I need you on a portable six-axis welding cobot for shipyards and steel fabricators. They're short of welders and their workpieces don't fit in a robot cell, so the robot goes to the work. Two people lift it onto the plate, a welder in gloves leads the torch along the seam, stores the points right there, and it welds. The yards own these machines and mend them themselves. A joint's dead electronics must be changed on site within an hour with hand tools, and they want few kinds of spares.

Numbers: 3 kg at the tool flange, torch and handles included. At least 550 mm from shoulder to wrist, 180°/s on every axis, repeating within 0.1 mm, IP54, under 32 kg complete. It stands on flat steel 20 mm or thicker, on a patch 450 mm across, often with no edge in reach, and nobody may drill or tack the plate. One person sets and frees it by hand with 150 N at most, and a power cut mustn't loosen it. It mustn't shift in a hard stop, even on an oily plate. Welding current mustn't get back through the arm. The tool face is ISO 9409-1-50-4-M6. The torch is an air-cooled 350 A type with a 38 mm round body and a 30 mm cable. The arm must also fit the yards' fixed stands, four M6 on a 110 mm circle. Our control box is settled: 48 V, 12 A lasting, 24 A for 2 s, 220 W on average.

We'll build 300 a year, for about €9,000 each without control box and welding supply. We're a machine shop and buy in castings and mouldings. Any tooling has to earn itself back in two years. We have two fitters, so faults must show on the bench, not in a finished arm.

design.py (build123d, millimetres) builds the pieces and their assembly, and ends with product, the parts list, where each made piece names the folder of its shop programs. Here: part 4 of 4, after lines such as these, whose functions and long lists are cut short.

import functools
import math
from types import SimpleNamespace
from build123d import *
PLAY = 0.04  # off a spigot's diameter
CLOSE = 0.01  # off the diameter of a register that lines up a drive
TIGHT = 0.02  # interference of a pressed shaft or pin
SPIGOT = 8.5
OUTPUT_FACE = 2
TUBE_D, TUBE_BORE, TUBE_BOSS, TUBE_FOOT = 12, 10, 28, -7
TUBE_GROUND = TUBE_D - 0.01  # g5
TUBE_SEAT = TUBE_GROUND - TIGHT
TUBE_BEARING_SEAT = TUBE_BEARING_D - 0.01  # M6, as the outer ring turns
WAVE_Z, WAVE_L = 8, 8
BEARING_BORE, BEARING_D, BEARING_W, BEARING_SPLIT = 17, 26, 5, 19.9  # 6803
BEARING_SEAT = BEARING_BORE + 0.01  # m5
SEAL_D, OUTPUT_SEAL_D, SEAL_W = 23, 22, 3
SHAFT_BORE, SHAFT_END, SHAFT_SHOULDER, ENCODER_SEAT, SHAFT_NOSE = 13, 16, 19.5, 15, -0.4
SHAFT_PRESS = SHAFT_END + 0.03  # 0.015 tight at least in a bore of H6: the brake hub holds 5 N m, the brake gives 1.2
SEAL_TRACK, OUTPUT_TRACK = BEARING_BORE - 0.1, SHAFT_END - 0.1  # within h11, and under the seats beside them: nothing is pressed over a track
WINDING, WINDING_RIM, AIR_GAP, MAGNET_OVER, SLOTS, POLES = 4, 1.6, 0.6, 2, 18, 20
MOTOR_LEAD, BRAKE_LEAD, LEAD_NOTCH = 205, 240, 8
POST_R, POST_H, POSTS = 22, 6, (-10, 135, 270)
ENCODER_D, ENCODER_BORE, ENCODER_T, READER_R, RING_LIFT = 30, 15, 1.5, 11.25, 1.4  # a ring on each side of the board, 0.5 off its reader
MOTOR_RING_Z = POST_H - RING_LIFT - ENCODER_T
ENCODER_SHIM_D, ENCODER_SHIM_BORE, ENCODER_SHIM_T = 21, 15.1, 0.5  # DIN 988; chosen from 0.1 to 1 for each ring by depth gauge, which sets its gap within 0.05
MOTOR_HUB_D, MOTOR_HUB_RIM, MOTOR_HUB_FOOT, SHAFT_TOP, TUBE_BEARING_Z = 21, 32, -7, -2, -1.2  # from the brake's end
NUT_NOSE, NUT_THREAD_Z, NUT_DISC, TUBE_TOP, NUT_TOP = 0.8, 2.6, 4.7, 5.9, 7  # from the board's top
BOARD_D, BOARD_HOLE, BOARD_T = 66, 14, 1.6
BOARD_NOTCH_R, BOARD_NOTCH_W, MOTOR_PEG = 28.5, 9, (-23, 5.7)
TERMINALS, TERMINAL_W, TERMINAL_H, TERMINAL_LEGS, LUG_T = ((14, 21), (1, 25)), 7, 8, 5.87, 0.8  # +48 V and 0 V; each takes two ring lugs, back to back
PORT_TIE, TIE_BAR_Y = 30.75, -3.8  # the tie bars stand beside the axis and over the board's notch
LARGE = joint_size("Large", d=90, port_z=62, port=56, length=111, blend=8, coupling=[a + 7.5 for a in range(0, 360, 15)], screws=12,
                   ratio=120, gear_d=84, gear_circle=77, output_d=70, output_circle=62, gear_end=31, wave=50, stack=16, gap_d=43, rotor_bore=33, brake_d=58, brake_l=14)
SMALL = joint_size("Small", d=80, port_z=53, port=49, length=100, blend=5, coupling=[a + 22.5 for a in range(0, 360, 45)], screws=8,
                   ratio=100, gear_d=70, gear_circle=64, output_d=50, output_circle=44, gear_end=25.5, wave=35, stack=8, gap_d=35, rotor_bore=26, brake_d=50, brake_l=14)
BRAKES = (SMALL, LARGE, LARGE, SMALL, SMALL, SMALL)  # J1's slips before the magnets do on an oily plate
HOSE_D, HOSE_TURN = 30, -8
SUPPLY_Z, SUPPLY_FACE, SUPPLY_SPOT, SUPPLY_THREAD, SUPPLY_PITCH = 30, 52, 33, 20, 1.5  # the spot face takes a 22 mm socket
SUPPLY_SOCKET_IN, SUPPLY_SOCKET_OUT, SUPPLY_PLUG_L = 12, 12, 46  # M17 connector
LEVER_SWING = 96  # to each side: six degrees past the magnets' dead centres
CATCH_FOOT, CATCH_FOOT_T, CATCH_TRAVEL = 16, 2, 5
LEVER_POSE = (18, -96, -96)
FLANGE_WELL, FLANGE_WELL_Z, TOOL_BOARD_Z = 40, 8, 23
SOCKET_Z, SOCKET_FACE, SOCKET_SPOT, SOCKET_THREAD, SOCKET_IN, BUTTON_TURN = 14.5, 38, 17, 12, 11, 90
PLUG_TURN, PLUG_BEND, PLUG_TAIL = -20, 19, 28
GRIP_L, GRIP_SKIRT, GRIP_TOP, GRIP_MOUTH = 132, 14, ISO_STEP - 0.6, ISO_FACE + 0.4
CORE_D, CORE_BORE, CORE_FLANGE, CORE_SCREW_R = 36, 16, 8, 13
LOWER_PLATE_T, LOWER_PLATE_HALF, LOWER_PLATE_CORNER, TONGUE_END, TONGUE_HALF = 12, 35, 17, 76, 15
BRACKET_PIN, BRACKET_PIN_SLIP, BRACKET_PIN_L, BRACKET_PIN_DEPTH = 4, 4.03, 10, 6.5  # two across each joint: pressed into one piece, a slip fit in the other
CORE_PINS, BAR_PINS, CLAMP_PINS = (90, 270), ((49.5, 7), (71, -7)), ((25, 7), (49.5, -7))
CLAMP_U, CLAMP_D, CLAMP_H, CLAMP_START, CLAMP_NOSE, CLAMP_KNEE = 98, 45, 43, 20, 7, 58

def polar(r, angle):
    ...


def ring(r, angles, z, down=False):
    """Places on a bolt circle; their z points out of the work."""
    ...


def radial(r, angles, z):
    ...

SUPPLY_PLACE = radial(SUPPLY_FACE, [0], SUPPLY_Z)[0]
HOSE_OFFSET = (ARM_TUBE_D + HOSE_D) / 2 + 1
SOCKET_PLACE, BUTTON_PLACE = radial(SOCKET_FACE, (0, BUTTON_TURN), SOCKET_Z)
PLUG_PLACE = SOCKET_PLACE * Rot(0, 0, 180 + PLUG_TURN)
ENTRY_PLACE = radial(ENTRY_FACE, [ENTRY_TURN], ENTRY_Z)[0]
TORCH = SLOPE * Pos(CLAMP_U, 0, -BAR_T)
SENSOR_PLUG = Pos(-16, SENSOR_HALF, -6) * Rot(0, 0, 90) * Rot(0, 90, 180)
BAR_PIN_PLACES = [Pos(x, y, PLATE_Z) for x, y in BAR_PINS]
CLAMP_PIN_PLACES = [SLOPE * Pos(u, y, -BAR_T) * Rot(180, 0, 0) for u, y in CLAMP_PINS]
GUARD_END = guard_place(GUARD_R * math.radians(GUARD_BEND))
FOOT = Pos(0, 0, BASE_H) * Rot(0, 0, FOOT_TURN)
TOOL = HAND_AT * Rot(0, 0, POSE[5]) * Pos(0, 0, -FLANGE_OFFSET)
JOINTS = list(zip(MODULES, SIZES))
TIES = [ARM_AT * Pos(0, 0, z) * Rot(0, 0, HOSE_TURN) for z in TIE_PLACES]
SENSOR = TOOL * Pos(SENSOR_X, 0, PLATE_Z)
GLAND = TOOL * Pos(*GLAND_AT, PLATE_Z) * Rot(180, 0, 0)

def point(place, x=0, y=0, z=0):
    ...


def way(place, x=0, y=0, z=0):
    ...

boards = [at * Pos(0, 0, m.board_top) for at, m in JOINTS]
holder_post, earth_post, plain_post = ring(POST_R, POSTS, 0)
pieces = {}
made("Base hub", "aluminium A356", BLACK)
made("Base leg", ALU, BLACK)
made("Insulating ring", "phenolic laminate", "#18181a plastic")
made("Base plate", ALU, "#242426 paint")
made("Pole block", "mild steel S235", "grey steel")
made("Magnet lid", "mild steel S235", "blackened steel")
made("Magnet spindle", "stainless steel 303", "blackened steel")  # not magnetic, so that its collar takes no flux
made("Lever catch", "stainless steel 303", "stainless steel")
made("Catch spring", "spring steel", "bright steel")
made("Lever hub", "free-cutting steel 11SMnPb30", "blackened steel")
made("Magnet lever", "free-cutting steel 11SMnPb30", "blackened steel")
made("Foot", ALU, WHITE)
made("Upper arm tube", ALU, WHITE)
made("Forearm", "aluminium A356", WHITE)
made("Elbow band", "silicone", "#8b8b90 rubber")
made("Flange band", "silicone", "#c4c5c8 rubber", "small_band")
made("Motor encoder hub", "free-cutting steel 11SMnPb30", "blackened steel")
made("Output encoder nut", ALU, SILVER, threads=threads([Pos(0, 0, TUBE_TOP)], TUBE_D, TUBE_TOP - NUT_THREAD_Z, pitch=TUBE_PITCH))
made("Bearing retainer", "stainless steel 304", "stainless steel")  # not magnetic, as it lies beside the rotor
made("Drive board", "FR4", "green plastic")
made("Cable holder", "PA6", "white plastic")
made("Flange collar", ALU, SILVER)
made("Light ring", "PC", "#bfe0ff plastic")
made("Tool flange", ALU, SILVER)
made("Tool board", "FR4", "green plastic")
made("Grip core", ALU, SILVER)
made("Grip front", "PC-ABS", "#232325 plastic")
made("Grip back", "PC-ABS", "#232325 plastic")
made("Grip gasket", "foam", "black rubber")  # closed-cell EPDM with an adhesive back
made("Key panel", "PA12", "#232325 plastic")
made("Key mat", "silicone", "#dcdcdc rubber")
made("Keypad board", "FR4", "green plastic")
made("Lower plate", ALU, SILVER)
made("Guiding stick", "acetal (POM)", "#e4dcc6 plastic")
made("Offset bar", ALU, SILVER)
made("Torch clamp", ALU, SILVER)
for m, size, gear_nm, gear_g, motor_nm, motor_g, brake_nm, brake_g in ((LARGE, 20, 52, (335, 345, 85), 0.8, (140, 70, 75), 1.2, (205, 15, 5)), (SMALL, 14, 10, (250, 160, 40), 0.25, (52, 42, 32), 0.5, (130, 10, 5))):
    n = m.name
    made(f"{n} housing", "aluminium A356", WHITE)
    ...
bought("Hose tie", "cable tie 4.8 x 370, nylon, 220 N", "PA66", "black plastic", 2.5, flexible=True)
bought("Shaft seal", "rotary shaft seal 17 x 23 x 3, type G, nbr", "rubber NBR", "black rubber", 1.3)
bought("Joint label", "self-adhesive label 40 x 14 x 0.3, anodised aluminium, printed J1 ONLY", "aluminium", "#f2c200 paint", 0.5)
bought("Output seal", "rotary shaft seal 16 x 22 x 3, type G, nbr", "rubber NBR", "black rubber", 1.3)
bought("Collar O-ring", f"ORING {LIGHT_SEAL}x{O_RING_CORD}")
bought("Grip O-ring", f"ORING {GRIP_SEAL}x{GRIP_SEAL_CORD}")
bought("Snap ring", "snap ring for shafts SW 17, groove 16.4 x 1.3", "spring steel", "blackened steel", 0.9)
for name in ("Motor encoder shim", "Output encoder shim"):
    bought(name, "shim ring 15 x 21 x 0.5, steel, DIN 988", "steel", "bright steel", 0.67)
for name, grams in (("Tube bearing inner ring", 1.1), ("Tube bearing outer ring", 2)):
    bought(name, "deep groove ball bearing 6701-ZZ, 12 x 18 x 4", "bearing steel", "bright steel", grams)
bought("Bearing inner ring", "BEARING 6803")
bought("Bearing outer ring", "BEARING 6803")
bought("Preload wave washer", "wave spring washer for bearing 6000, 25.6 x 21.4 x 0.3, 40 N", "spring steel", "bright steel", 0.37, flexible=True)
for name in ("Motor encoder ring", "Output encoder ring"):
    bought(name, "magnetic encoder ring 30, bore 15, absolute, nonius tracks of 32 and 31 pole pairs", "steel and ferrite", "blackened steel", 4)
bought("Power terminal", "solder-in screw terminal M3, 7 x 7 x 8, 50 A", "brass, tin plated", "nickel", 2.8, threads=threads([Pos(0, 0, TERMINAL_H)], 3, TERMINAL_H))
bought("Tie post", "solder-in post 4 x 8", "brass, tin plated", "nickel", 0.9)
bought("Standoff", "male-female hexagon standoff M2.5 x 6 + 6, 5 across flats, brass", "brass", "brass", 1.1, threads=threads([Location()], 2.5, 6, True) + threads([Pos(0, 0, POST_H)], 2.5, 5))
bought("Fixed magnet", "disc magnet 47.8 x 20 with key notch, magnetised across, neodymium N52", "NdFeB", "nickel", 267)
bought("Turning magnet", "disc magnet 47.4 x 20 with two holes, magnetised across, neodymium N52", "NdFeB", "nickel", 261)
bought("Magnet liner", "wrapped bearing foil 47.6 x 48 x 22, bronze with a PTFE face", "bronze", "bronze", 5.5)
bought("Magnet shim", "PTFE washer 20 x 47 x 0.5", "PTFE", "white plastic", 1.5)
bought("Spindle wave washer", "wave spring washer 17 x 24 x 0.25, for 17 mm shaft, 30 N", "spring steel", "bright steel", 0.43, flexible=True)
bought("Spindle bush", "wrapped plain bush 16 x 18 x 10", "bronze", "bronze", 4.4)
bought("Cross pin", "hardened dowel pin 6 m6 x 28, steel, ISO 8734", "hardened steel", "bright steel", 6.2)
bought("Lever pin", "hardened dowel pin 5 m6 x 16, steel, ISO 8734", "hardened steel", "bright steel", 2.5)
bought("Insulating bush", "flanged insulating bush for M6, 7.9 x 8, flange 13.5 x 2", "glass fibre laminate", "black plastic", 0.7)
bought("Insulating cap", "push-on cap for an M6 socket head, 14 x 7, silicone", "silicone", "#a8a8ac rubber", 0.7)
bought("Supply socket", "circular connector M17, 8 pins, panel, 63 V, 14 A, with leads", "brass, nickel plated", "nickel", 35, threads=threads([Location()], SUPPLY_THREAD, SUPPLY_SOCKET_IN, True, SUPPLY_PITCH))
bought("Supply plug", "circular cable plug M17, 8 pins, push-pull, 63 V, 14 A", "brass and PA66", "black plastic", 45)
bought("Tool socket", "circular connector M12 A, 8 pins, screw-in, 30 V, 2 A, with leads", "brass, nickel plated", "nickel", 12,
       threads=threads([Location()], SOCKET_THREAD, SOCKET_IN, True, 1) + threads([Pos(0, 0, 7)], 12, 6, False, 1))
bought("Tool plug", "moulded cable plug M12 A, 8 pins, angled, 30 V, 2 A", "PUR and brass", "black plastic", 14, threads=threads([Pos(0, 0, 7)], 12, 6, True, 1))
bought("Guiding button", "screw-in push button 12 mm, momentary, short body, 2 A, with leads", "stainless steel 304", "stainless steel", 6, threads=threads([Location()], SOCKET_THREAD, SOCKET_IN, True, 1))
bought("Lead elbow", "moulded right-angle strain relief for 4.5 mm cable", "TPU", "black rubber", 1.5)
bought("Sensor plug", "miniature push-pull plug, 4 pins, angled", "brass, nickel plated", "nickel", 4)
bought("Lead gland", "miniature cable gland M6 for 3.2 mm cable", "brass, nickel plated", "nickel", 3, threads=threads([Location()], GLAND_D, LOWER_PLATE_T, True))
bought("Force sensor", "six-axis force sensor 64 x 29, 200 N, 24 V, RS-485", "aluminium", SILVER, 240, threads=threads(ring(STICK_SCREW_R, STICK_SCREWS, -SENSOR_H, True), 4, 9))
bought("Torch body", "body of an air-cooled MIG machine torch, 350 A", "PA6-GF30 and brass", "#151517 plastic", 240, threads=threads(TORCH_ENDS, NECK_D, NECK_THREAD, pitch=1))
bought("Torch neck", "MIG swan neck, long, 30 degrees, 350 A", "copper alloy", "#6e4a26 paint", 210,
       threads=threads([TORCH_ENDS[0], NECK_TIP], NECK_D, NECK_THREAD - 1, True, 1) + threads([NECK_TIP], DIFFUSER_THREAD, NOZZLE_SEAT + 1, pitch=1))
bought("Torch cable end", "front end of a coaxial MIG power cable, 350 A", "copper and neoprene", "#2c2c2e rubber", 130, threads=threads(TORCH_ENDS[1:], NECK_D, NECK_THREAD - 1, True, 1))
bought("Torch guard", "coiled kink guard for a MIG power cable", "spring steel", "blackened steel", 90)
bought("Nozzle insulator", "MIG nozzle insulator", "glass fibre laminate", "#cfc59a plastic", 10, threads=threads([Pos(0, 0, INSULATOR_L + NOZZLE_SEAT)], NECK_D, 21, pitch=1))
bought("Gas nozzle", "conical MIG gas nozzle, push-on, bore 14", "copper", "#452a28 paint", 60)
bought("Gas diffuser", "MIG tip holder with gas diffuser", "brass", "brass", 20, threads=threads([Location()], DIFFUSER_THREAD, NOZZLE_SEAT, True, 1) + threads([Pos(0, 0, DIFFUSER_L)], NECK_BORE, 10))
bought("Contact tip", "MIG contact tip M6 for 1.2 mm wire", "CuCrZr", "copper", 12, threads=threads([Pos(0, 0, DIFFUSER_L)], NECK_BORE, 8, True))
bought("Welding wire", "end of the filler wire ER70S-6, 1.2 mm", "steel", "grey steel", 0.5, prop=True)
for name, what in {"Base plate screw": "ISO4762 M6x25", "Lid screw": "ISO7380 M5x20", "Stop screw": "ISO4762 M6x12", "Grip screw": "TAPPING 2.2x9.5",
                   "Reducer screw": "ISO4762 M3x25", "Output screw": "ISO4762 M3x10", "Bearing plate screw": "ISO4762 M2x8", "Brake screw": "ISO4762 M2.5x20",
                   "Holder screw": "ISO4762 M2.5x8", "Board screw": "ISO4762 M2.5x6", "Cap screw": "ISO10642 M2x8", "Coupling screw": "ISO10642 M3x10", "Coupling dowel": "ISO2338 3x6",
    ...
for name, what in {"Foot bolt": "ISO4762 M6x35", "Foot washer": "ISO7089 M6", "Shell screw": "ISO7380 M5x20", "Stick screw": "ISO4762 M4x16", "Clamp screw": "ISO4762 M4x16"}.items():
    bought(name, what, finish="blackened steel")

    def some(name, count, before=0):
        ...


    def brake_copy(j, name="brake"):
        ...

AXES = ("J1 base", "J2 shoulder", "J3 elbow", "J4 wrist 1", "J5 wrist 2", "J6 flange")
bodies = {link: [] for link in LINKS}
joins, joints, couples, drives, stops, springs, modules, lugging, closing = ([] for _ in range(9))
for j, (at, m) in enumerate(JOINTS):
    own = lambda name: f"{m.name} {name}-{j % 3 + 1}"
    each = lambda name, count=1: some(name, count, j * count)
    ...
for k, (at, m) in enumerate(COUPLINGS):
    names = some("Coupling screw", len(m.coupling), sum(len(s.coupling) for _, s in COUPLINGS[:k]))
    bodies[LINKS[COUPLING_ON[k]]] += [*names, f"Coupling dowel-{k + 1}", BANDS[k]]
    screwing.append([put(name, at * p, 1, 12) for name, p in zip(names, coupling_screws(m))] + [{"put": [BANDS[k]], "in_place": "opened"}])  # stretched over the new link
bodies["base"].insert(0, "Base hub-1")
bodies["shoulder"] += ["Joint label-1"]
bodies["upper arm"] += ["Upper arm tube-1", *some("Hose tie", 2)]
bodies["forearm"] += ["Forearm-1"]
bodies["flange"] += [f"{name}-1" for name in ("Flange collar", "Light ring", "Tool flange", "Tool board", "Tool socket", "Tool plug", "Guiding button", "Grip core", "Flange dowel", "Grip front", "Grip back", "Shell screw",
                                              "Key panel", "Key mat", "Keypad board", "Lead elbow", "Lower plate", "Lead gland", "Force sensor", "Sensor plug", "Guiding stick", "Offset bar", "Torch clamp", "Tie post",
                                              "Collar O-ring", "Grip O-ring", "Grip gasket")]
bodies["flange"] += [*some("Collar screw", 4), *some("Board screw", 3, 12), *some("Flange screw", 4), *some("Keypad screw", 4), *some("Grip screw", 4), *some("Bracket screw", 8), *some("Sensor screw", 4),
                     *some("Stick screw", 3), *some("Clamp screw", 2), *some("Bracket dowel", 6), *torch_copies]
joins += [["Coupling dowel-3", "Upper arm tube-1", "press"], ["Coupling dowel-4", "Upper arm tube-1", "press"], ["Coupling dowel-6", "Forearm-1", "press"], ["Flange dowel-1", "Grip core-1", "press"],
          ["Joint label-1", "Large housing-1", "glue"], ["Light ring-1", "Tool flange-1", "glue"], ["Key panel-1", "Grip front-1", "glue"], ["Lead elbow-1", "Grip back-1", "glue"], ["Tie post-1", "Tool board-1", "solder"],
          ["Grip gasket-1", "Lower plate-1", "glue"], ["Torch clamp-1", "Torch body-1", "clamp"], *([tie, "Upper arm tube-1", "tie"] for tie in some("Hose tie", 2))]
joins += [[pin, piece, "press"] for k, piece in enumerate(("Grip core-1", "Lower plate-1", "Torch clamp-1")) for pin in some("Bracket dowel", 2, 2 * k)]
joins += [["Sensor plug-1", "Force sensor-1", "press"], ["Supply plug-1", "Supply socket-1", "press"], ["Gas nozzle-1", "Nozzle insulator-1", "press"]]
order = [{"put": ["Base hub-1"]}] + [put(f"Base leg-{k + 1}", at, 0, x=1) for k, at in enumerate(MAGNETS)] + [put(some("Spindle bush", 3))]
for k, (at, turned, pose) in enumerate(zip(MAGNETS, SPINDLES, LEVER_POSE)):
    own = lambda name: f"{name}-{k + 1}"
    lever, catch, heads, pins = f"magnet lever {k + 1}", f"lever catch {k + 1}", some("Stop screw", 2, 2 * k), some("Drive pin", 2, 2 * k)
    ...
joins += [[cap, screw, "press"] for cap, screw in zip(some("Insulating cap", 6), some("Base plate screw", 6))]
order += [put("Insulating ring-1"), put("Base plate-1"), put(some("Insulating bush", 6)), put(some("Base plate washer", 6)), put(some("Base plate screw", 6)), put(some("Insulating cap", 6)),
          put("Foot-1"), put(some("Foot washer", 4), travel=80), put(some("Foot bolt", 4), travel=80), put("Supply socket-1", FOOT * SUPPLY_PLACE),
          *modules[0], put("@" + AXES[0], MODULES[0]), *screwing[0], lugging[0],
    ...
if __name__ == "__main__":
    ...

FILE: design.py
    # ---- Wiring
    # +48 V: from the control box, through the supply socket and from joint to joint on ring lugs, with 0 V and earth; it feeds each joint's bridge and brake through a 10 A fuse.
    #   The box, which is left out, gives 12 A without end and 24 A for 2 s, plans the moves within that, and holds the braking chopper. A large joint takes 6 A at its rating and 10.3 A at its peak.
    # AUX48, 0.55 A, fused 1 A: logic, encoders and tool. It stays on in a stop, so the arm halts under control and keeps its place.
    # STOP_A and STOP_B, 24 V: the stop button's two contacts, through the box's safety relay, which drops them after the halt, 0.5 s at most.
    #   A feeds the gate drivers, B the buffer of the high-side pulses, and each a switch of its own in the brake's line: either one takes the torque off and shuts the brake without firmware.
    #   Each drive reads back both lines, both rails and the brake; 48 V on a line, or a test pulse of the box that is missing or shows on both, stops the arm.
    # Loose fine-stranded wires take each joint's twist along its tube, 1900 degrees a metre at most. Each pole is two thin wires in one lug of 1.5 mm2; they bear 2500.
    # Lugs and plugs pass the tube, so each bus is fitted finished and tested, before the next link closes over it.
    # Each drive board: +12 V for the gate drivers, +5 V for the encoders, +3.3 V for the logic. Motor on J3, brake on J4; both encoders are read on the board.
    # +24 V, 0.5 A: from the tool board to the M12 socket, and on with RS-485 to keypad and force sensor. The guiding button is on the tool board's J3.
    # Welding current, gas and wire: the torch cable, from a wire feeder of its own.
    POWER = (("+48V", "red"), ("GND", "black"), ("PE", "green-yellow"))
    SIGNALS = (("AUX48", "orange", 0.55), ("STOP_A", "yellow", 0.04), ("CANH", "white", 0.05), ("CANL", "blue", 0.05), ("STOP_B", "brown", 0.02))
    TOOL_LINE = (("TOOL_24V", "red"), ("GND", "black"), ("RS485_A", "white"), ("RS485_B", "blue"), ("DI0", "grey"), ("DI1", "brown"), ("DO0", "yellow"), ("DO1", "orange"))
    BUS_AMPS = (12, 12, 10.4, 4.3, 2.9, 1.5)
    BUS_LENGTHS, SIGNAL_LENGTHS = (190, 144, 270, 355, 130, 132), (190, 150, 270, 355, 130, 132, 170)
    # From each lug to its tie: the way the lug points, the length, and where the wire is led; then the length from the plug
    TAILS = {"tube": ((-100, 26, (6, 2, 16.5)), (-110, 25, (-2, 5, 17)), (-80, 26, (-6, -1, 16)), 34),
             "port": ((-65, 23), (-65, 37), (-15, 46, (5, 11, 9)), 20)}
    MOTOR_TAIL, BRAKE_TAIL, TOOL_TAIL = 50, 40, 16
    harnesses = []

    def along(place, *points):
        return [point(place, *p) for p in points]

    def wire_end(copy, place, by="lead", **more):
        return {"on": copy, "by": by, "at": point(place), "out": way(place, z=1), "row": way(place, y=1), **more}

    def pin_circle(place, r, count):
        return {str(k + 1): point(place, *polar(r, 360 * k / count)) for k in range(count)}

    def harness(name, after, a, b, run, wires=(), cover=None, **more):
        run = ["a", *run, "b"]
        harnesses.append({"name": name, "after": after, "ends": {"a": a, "b": b}, "runs": [{"via": run, "cover": cover} if cover else run],
                          "wires": [[net, f"a.{k + 1}", f"b.{k + 1}", *rest] for k, (net, *rest) in enumerate(wires)], **more})

    def bus_side(j, side, **when):
        """A drive board's three lugs and plug, and for power and for signals the tie and the way out of the module."""
        (at, m), top, lift = JOINTS[j], boards[j], LUG_T * (side == "tube")
        studs = [*zip(some("Terminal screw", 2, 2 * j), (Pos(x, y, TERMINAL_H) for x, y in TERMINALS)), (f"Board screw-{2 * j + 1}", earth_post * Pos(0, 0, POST_H))]
        lugs = [{"on": screw, "by": f"ring M{d}", "at": point(top * p, z=lift), "out": way(top, *polar(1, turn)), "row": way(top, z=1), **when}
                for (screw, p), d, (turn, *_) in zip(studs, (3, 3, 2.5), TAILS[side])]
        if side == "tube":
            ties = [(0.9, -0.5, NUT_TOP + 2.4), (-2.2, -1.4, NUT_TOP + 2.4)]
            ways = [along(at, (x, 0, m.board_z), (x, 0, 10), (x, 0, -SPIGOT)) for x in (1.4, -1.9)]
        else:
            ties = [(PORT_TIE + 1.1, -0.5, 5), (PORT_TIE - 1.7, -1.5, 5)]
            ways = [along(at, (m.case_r + out, y, m.port_z + 11), (m.r - 2, y, m.port_z + up)) for out, y, up in ((3.5, -0.5, 3), (1.5, -1.5, -1))]
        return SimpleNamespace(lugs=lugs, plug={"board": f"Drive board-{j + 1}", "ref": "J2" if side == "tube" else "J1", **when}, tail=TAILS[side][3], ways=ways,
                               arches=[[length, *along(top, *arch)] for _, length, *arch in TAILS[side][:3]],
                               ties=[{"tie": f"Cable holder-{j + 1}", "at": point(top, *p), "along": way(at, z=1), **when} for p in ties])

    inlet = FOOT * SUPPLY_PLACE * Pos(0, 0, -SUPPLY_SOCKET_IN) * Rot(180, 0, 0)
    for k, coupling in enumerate((0, 1, 3, 5, 6, 7)):
        b = bus_side(k, "tube" if k < 2 else "port", after=f"Terminal screw-{2 * k + 1}")
        power = [(net, f"AWG20 PTFE flex {colour}", BUS_AMPS[k] / 2 * (net != "PE")) for net, colour in POWER]
        signals = [(net, f"AWG26 PTFE flex {colour}", amps) for net, colour, amps in SIGNALS]
        ends, runs = {f"b{n}": lug for n, lug in enumerate(b.lugs)}, [["tie b", *b.arches[n], f"b{n}"] for n in range(3)]
        if k:
            a, after = bus_side(k - 1, "port" if k < 3 else "tube"), f"Terminal screw-{2 * k - 1}"
            ends |= {f"a{n}": lug for n, lug in enumerate(a.lugs)}
            trunk = ["tie a", BUS_LENGTHS[k], *a.ways[0], *b.ways[0][::-1], "tie b"]
            runs = [[f"a{n}", *a.arches[n], "tie a"] for n in range(3)] + [{"via": trunk, "cover": "braid"} if k == 2 else trunk] + runs  # the upper arm's crosses no joint
            starts, holds = [f"a{n}.1" for n in range(3)], {"tie a": a.ties[0], "tie b": b.ties[0]}
            harness(f"Signal bus {k + 1}", after, a.plug, b.plug, [a.tail, "tie a", SIGNAL_LENGTHS[k], *a.ways[1], *b.ways[1][::-1], "tie b", b.tail], signals, "twisted",
                    holds={"tie a": a.ties[1], "tie b": b.ties[1]})
        else:
            after, rise = "Supply socket-1", lambda y: along(FOOT, (20, y, SUPPLY_Z + 2), (4, y, SUPPLY_Z + 16))
            ends["a"] = wire_end(after, inlet * Pos(2, 0), pitch=3.5)
            runs = [["a", BUS_LENGTHS[k], *rise(0), *b.ways[0][::-1], "tie b"]] + runs
            starts, holds = [f"a.{n + 1}" for n in range(3)], {"tie b": b.ties[0]}
            harness("Signal bus 1", after, wire_end(after, inlet * Pos(-2.5, 0), pitch=2), b.plug, [SIGNAL_LENGTHS[k], *rise(-4), *b.ways[1][::-1], "tie b", b.tail], signals, "twisted", holds={"tie b": b.ties[1]})
        harnesses.append({"name": f"Power bus {k + 1}", "after": after, "ends": ends, "holds": holds, "runs": runs, "wires": [[net, starts[n], f"b{n}.1", *rest] for n, (net, *rest) in enumerate(power)] * 2})

    # A service loop lies over the tool board: it takes J6's turn, and lets the flange come off by 65 mm to be plugged and tied.
    a, tool_top = bus_side(5, "tube"), TOOL * Pos(0, 0, TOOL_BOARD_Z + BOARD_T)
    loop = along(tool_top, (-6, -1, 10), (-17, -7, 10), (-14, -19, 9), (2, -23, 8), (12, -15, 6))
    harnesses.append({"name": "Tool bus", "after": "Terminal screw-11", "ends": {"a": a.plug, "a1": a.lugs[1], "a2": a.lugs[2], "b": {"board": "Tool board-1", "ref": "J1", "after": "Collar screw-4"}},
                      "holds": {"tie a": a.ties[0], "tie b": {"tie": "Tie post-1", "at": point(tool_top, 0, -7.4, 4.5), "along": way(TOOL, x=1), "after": "Collar screw-4"}},
                      "runs": [{"via": ["a", a.tail, "tie a", SIGNAL_LENGTHS[6], *a.ways[0], *loop, "tie b"], "cover": "twisted"}, ["tie b", TOOL_TAIL, "b"], *([f"a{n}", *a.arches[n], "tie a"] for n in (1, 2))],
                      "wires": [[net, start, f"b.{n + 1}", f"AWG26 PTFE flex {colour}", amps] for n, (net, start, colour, amps) in enumerate(
                          (("AUX48", "a.1", "orange", 0.35), ("GND", "a1.1", "black", 0.35), ("CANH", "a.3", "white", 0.05), ("CANL", "a.4", "blue", 0.05), ("PE", "a2.1", "green-yellow", 0)))]})

    for j, (at, m) in enumerate(JOINTS):
        board, after, motor, brake = f"Drive board-{j + 1}", f"Holder screw-{j + 1}", at * Rot(0, 0, MOTOR_LEAD), at * Rot(0, 0, BRAKE_LEAD)
        harness(f"J{j + 1} motor", after, wire_end(f"{m.name} windings-{j % 3 + 1}", motor * radial(m.stator_r - WINDING_RIM, [0], m.stack_end + 2)[0], pitch=1.6), {"board": board, "ref": "J3", "fitted_in_place": True},
                [MOTOR_TAIL, *along(motor, (m.stator_r + 2.5, 0, m.case_end + 3), (BOARD_NOTCH_R + 4.5, 0, m.board_z - 5), (BOARD_NOTCH_R + 2, 0, m.board_top + 1))],
                [(phase, f"AWG{20 if m is LARGE else 22} PTFE {colour}", 5 if m is LARGE else 1.6) for phase, colour in zip("UVW", ("red", "white", "black"))])
        harness(f"J{j + 1} brake", after, wire_end(brake_copy(j), brake * radial(BRAKES[j].brake_d / 2, [0], m.brake_end - 5)[0], pitch=1.4), {"board": board, "ref": "J4"},
                [BRAKE_TAIL, point(brake, BOARD_NOTCH_R + 3, 0, m.board_z), point(at, -11, -28, m.board_top + 13)], [("VM", "AWG24 PTFE red", 0.11), ("BRAKE", "AWG24 PTFE black", 0.11)])

    socket, button = (TOOL * place * Pos(0, 0, -SOCKET_IN) * Rot(180, 0, 0) for place in (SOCKET_PLACE, BUTTON_PLACE))
    tool_wires = [(net, f"AWG28 PTFE {colour}", 0.2) for net, colour in TOOL_LINE]
    harness("Tool socket", "Board screw-15", wire_end("Tool socket-1", socket, pins=pin_circle(socket, 2.7, len(TOOL_LINE))), {"board": "Tool board-1", "ref": "J2"},
            [45, *along(TOOL, (17, 0, TOOL_BOARD_Z), (13, 0, 38))], tool_wires)
    harness("Guiding button", "Board screw-15", wire_end("Guiding button-1", button, pitch=2), {"board": "Tool board-1", "ref": "J3"},
            [45, *along(TOOL, (0, 17, TOOL_BOARD_Z), (-5, 16, 37))], [("BUTTON", "AWG28 PTFE white", 0.01), ("GND", "AWG28 PTFE black", 0.01)])
    harness("Keypad feed", "Lead gland-1", wire_end("Lead elbow-1", TOOL * ENTRY_PLACE * Pos(0, 0, -5) * Rot(180, 0, 0), pitch=1), {"board": "Keypad board-1", "ref": "J1"},
            [155, *along(TOOL, (0, 23, -19), (-9, 19, -33), (-19, 12, -56), (-12, 20, -76), (2, 24, -82), (13, 21, -70), (20, 14, -60))], tool_wires[:4], "twisted")
    harness("Sensor feed", "Lead gland-1", wire_end("Lead gland-1", GLAND * Pos(0, 0, -LOWER_PLATE_T) * Rot(180, 0, 0), pitch=1), {"board": "Keypad board-1", "ref": "J2", "fitted_in_place": True},
            [135, *along(TOOL, (-24, -10, -117), (-4, -25, -112), (0, -24, -85), (8, -23, -78), (14, -22, -100))], tool_wires[:4], "twisted")

    def lead(kind, d, cores):
        return [{"kind": kind, "d": d, "from": "a", "to": "b", "cores": [[net, str(k + 1), str(k + 1), *rest] for k, (net, *rest) in enumerate(cores)]}]

    # Each lead is one cable with its feed inside the grip, and the gland only clamps it
    elbow_tip, line = Pos(-10, 0, 5.5) * Rot(0, -90, 0), [(*core, 0.2) for core in TOOL_LINE[:4]]
    harness("Grip lead", "Tool plug-1", wire_end("Tool plug-1", TOOL * PLUG_PLACE * Pos(PLUG_TAIL, 0, PLUG_BEND) * Rot(0, 90, 0), "mould"), wire_end("Lead elbow-1", TOOL * ENTRY_PLACE * elbow_tip, "mould"),
            [115, *along(TOOL, (53, 17, 51.5), (42, 30, 52), (22, 43, 40), (6, 47, 20))], cables=lead("4x0.14 black screened cable, twisted pairs", 4.5, line))
    harness("Sensor lead", "Sensor plug-1", wire_end("Sensor plug-1", SENSOR * SENSOR_PLUG * elbow_tip, "mould"), wire_end("Lead gland-1", GLAND * Pos(0, 0, 8), "mould"),
            [145, *along(TOOL, (-9, 37, -185), (-15, 28, -208), (-22, 12, -213), (-28, -2, -190))], cables=lead("4x0.08 grey screened cable, twisted pairs", 3.2, line))
    harness("Supply cable", "Supply plug-1", wire_end("Supply socket-1", FOOT * SUPPLY_PLACE * Pos(0, 0, SUPPLY_PLUG_L), "M17 8", drawn="Supply plug-1", amps=14, mm2=1.5), {"by": "open", "at": [262, 70, 4], "out": [-0.3, 1, 0]},
            [535, [62, 145, 145], [85, 220, 95], [130, 275, 28], [190, 255, 5], [226, 165, 4]],
            cables=lead("8x0.25 black screened cable, twisted pairs", 8, [(net, f"{colour} 1.5 mm2", BUS_AMPS[0] * (net != "PE")) for net, colour in POWER] + list(SIGNALS)))

    # The torch's bought cable, only drawn. Tied to the upper arm, it has slack for the welding moves, not for the wrist's whole range
    torch_cable = [["flange", point(TOOL * TORCH * GUARD_END), way(TOOL * TORCH * GUARD_END, z=1)], ["wrist 2", [-109, -223, 693], [0.5, 0.86, 0.06]], ["forearm", [25, -57, 674], [0.7, 0.66, -0.27]],
                   ["upper arm", [155, 30, 580], [0.62, 0.03, -0.78]], *(["upper arm", point(tie, HOSE_OFFSET), way(tie, z=-1)] for tie in TIES[::-1]),
                   ["shoulder", [131, -78, 160], [0.25, -0.15, -0.95]], ["base", [225, -100, 28], [0.8, -0.45, -0.4]], ["base", [301, -152, HOSE_D / 2], [0.96, -0.28, 0]], ["base", [380, -128, HOSE_D / 2], [0.85, 0.5, 0]]]

    # ---- Tolerances: pairs of dowel holes, the fits of the drives, and the lengths that place encoder rings and seals
    def dowel_holes(places):
        return {"general": "ISO 2768-mK", "features": [{"at": point(p, z=-BRACKET_PIN / 2), "size": "H7", "position": 0.02} for p in places]}

    tolerances = {"Grip core": dowel_holes(ring(CORE_SCREW_R, CORE_PINS, -GRIP_L, True)),
                  "Lower plate": dowel_holes(ring(CORE_SCREW_R, CORE_PINS, LOWER_PLATE_T) + [Pos(x, y, BRACKET_PIN) for x, y in BAR_PINS]),
                  "Offset bar": dowel_holes(BAR_PIN_PLACES + CLAMP_PIN_PLACES),
                  "Torch clamp": dowel_holes([Pos(u - CLAMP_U, y) for u, y in CLAMP_PINS]),
                  "together": [["Magnet lever", "Magnet spindle"]]}  # the lever pin's hole is reamed through both, with the lever seated on its hub

    def fit(d, z, size, **more):
        return {"at": [-d / 2, 0, z], "size": size, **more}

    def level(r, z, within=0.05):
        return {"at": [-r, 0, z], "place": within}

    def limits(name, seat, register, *features):
        """seat: a point (r, z) of the face on which the piece lies; register: the fit that centres it."""
        tolerances[name] = {"general": "ISO 2768-mK", "datums": [[-seat[0], 0, seat[1]], register["at"]], "features": [register, *features]}

    IN_LINE = 0.02
    for m in (LARGE, SMALL):
        n, spigot = m.name, 2 * m.stator_r + PLAY
        limits(f"{n} housing", (m.gear_r - 1, m.seat), fit(m.gear_d, m.gear_end - 5, "H6"))
        limits(f"{n} motor case", (m.gear_r - 1, m.gear_end), fit(m.gear_d - CLOSE, m.gear_end + 1.5, "js6"), fit(BEARING_D, m.front_bearing + 2, "H6", position=IN_LINE, ra=0.8),
               fit(spigot, m.case_end - 1, "H6", position=IN_LINE), fit(SEAL_D, m.seal_z + 1.5, "H7"), level(m.case_r - 2, m.case_end))
        limits(f"{n} bearing plate", (m.case_r - 2, m.case_end), fit(spigot - CLOSE, m.case_end - 1, "js6"), fit(BEARING_D, m.snap_z - 2, "H6", position=IN_LINE),
               level(BEARING_D / 2 - 1, m.snap_z), level(m.stator_r - 2, m.brake_z))
        limits(f"{n} rotor shaft", (SHAFT_SHOULDER / 2 - 0.5, m.rear_bearing), fit(BEARING_SEAT, m.rear_bearing + 2, "js5"), fit(BEARING_SEAT, m.front_bearing + 2, "js5", position=IN_LINE / 2),
               fit(SHAFT_PRESS, WAVE_Z + 4, "js5", position=IN_LINE / 2), fit(SHAFT_PRESS, m.hub_z + 2, "js5"), fit(ENCODER_SEAT + TIGHT, m.hub_end + 2, "js5"),
               fit(SEAL_TRACK, m.seal_z + 1, "js7", ra=0.4), fit(OUTPUT_TRACK, OUTPUT_FACE, "js7", ra=0.4), level(SHAFT_BORE / 2 + 0.5, SHAFT_NOSE, 0.1))
        limits(f"{n} output flange", (m.output_r - 1, OUTPUT_FACE), fit(m.output_d, OUTPUT_FACE + 2, "H7"), fit(OUTPUT_SEAL_D, OUTPUT_FACE - 1.5, "H7", position=2 * IN_LINE),
               fit(TUBE_SEAT, TUBE_FOOT + 3, "JS6", position=2 * IN_LINE), level(TUBE_BORE / 2 + 0.5, TUBE_FOOT))
        limits(f"{n} wire tube", (TUBE_BORE / 2 + 0.35, TUBE_FOOT), fit(TUBE_GROUND, m.gear_end, "js5"), level(TUBE_BORE / 2 + 0.45, m.board_top + TUBE_TOP, 0.1))
    limits("Motor encoder hub", (MOTOR_HUB_D / 2 - 1, MOTOR_HUB_FOOT), fit(ENCODER_SEAT, SHAFT_TOP - 2, "H6"), fit(TUBE_BEARING_SEAT, TUBE_BEARING_Z + 2, "JS6"), level(READER_R, MOTOR_RING_Z))
    limits("Output encoder nut", (TUBE_BORE / 2 + 0.5, TUBE_TOP), fit(TUBE_D, NUT_THREAD_Z - 1, "H7"), level(READER_R, RING_LIFT + ENCODER_T + ENCODER_SHIM_T))

    # A straight seam, with the wire's tip 3 mm over the plate
    SEAM_POSES = ((-23.5, 1.3, 4.9, -1.7, 1.3, 22.4), (-7.2, -1.7, 7.3, -0.7, 5.9, 6.7), (11.4, 1.1, 5.6, 0.6, 11.5, -11.1), (28.9, 8.8, -0.4, 0.8, 16.6, -27.8))

    product = {
        "name": "Six-axis welding cobot arm on a magnetic base",
        "yearly": 300,
        "pieces": pieces, "bodies": bodies, "joins": joins, "joints": joints, "stops": stops, "springs": springs, "couples": couples, "drives": drives, "order": order, "harnesses": harnesses,
        "tolerances": tolerances,
        "cables": [{"d": HOSE_D, "finish": "#2c2c2e rubber", "through": torch_cable}],
        "tools": [{"on": "Tool flange-1", "at": point(TOOL), "payload_kg": 3}],  # the bare flange's rating: grip and torch, 2.2 kg, are part of it and not on top of it
        "stands": False, "mounted": some("Pole block", 3),  # they hold on steel by their magnets, with no bolts
        "show": [{"move": {"lever catch 1": -CATCH_TRAVEL}, "seconds": 0.2}, {"move": {"magnet lever 1": -LEVER_SWING - LEVER_POSE[0]}, "seconds": 0.7}, {"move": {"lever catch 1": 0}, "seconds": 0.1},
                 {"move": dict(zip(AXES, (-35, -6, -12, -10, 15, 30))), "seconds": 1.2},
                 {"move": dict(zip(AXES, SEAM_POSES[0])), "seconds": 1},
                 *({"move": dict(zip(AXES, pose)), "seconds": 0.8, "steady": True} for pose in SEAM_POSES[1:]),
                 {"move": dict(zip(AXES, (30, -4, -10, -8, -12, -30))), "seconds": 0.8},
                 {"move": dict.fromkeys(AXES, 0), "seconds": 1}],
        "spec": {"grams": 28500, "volts": 48, "watts": 220, "ip": 54, "mates": [["Tool flange-1", "PCD 50"], ["Foot-1", "PCD 110"]]},
    }
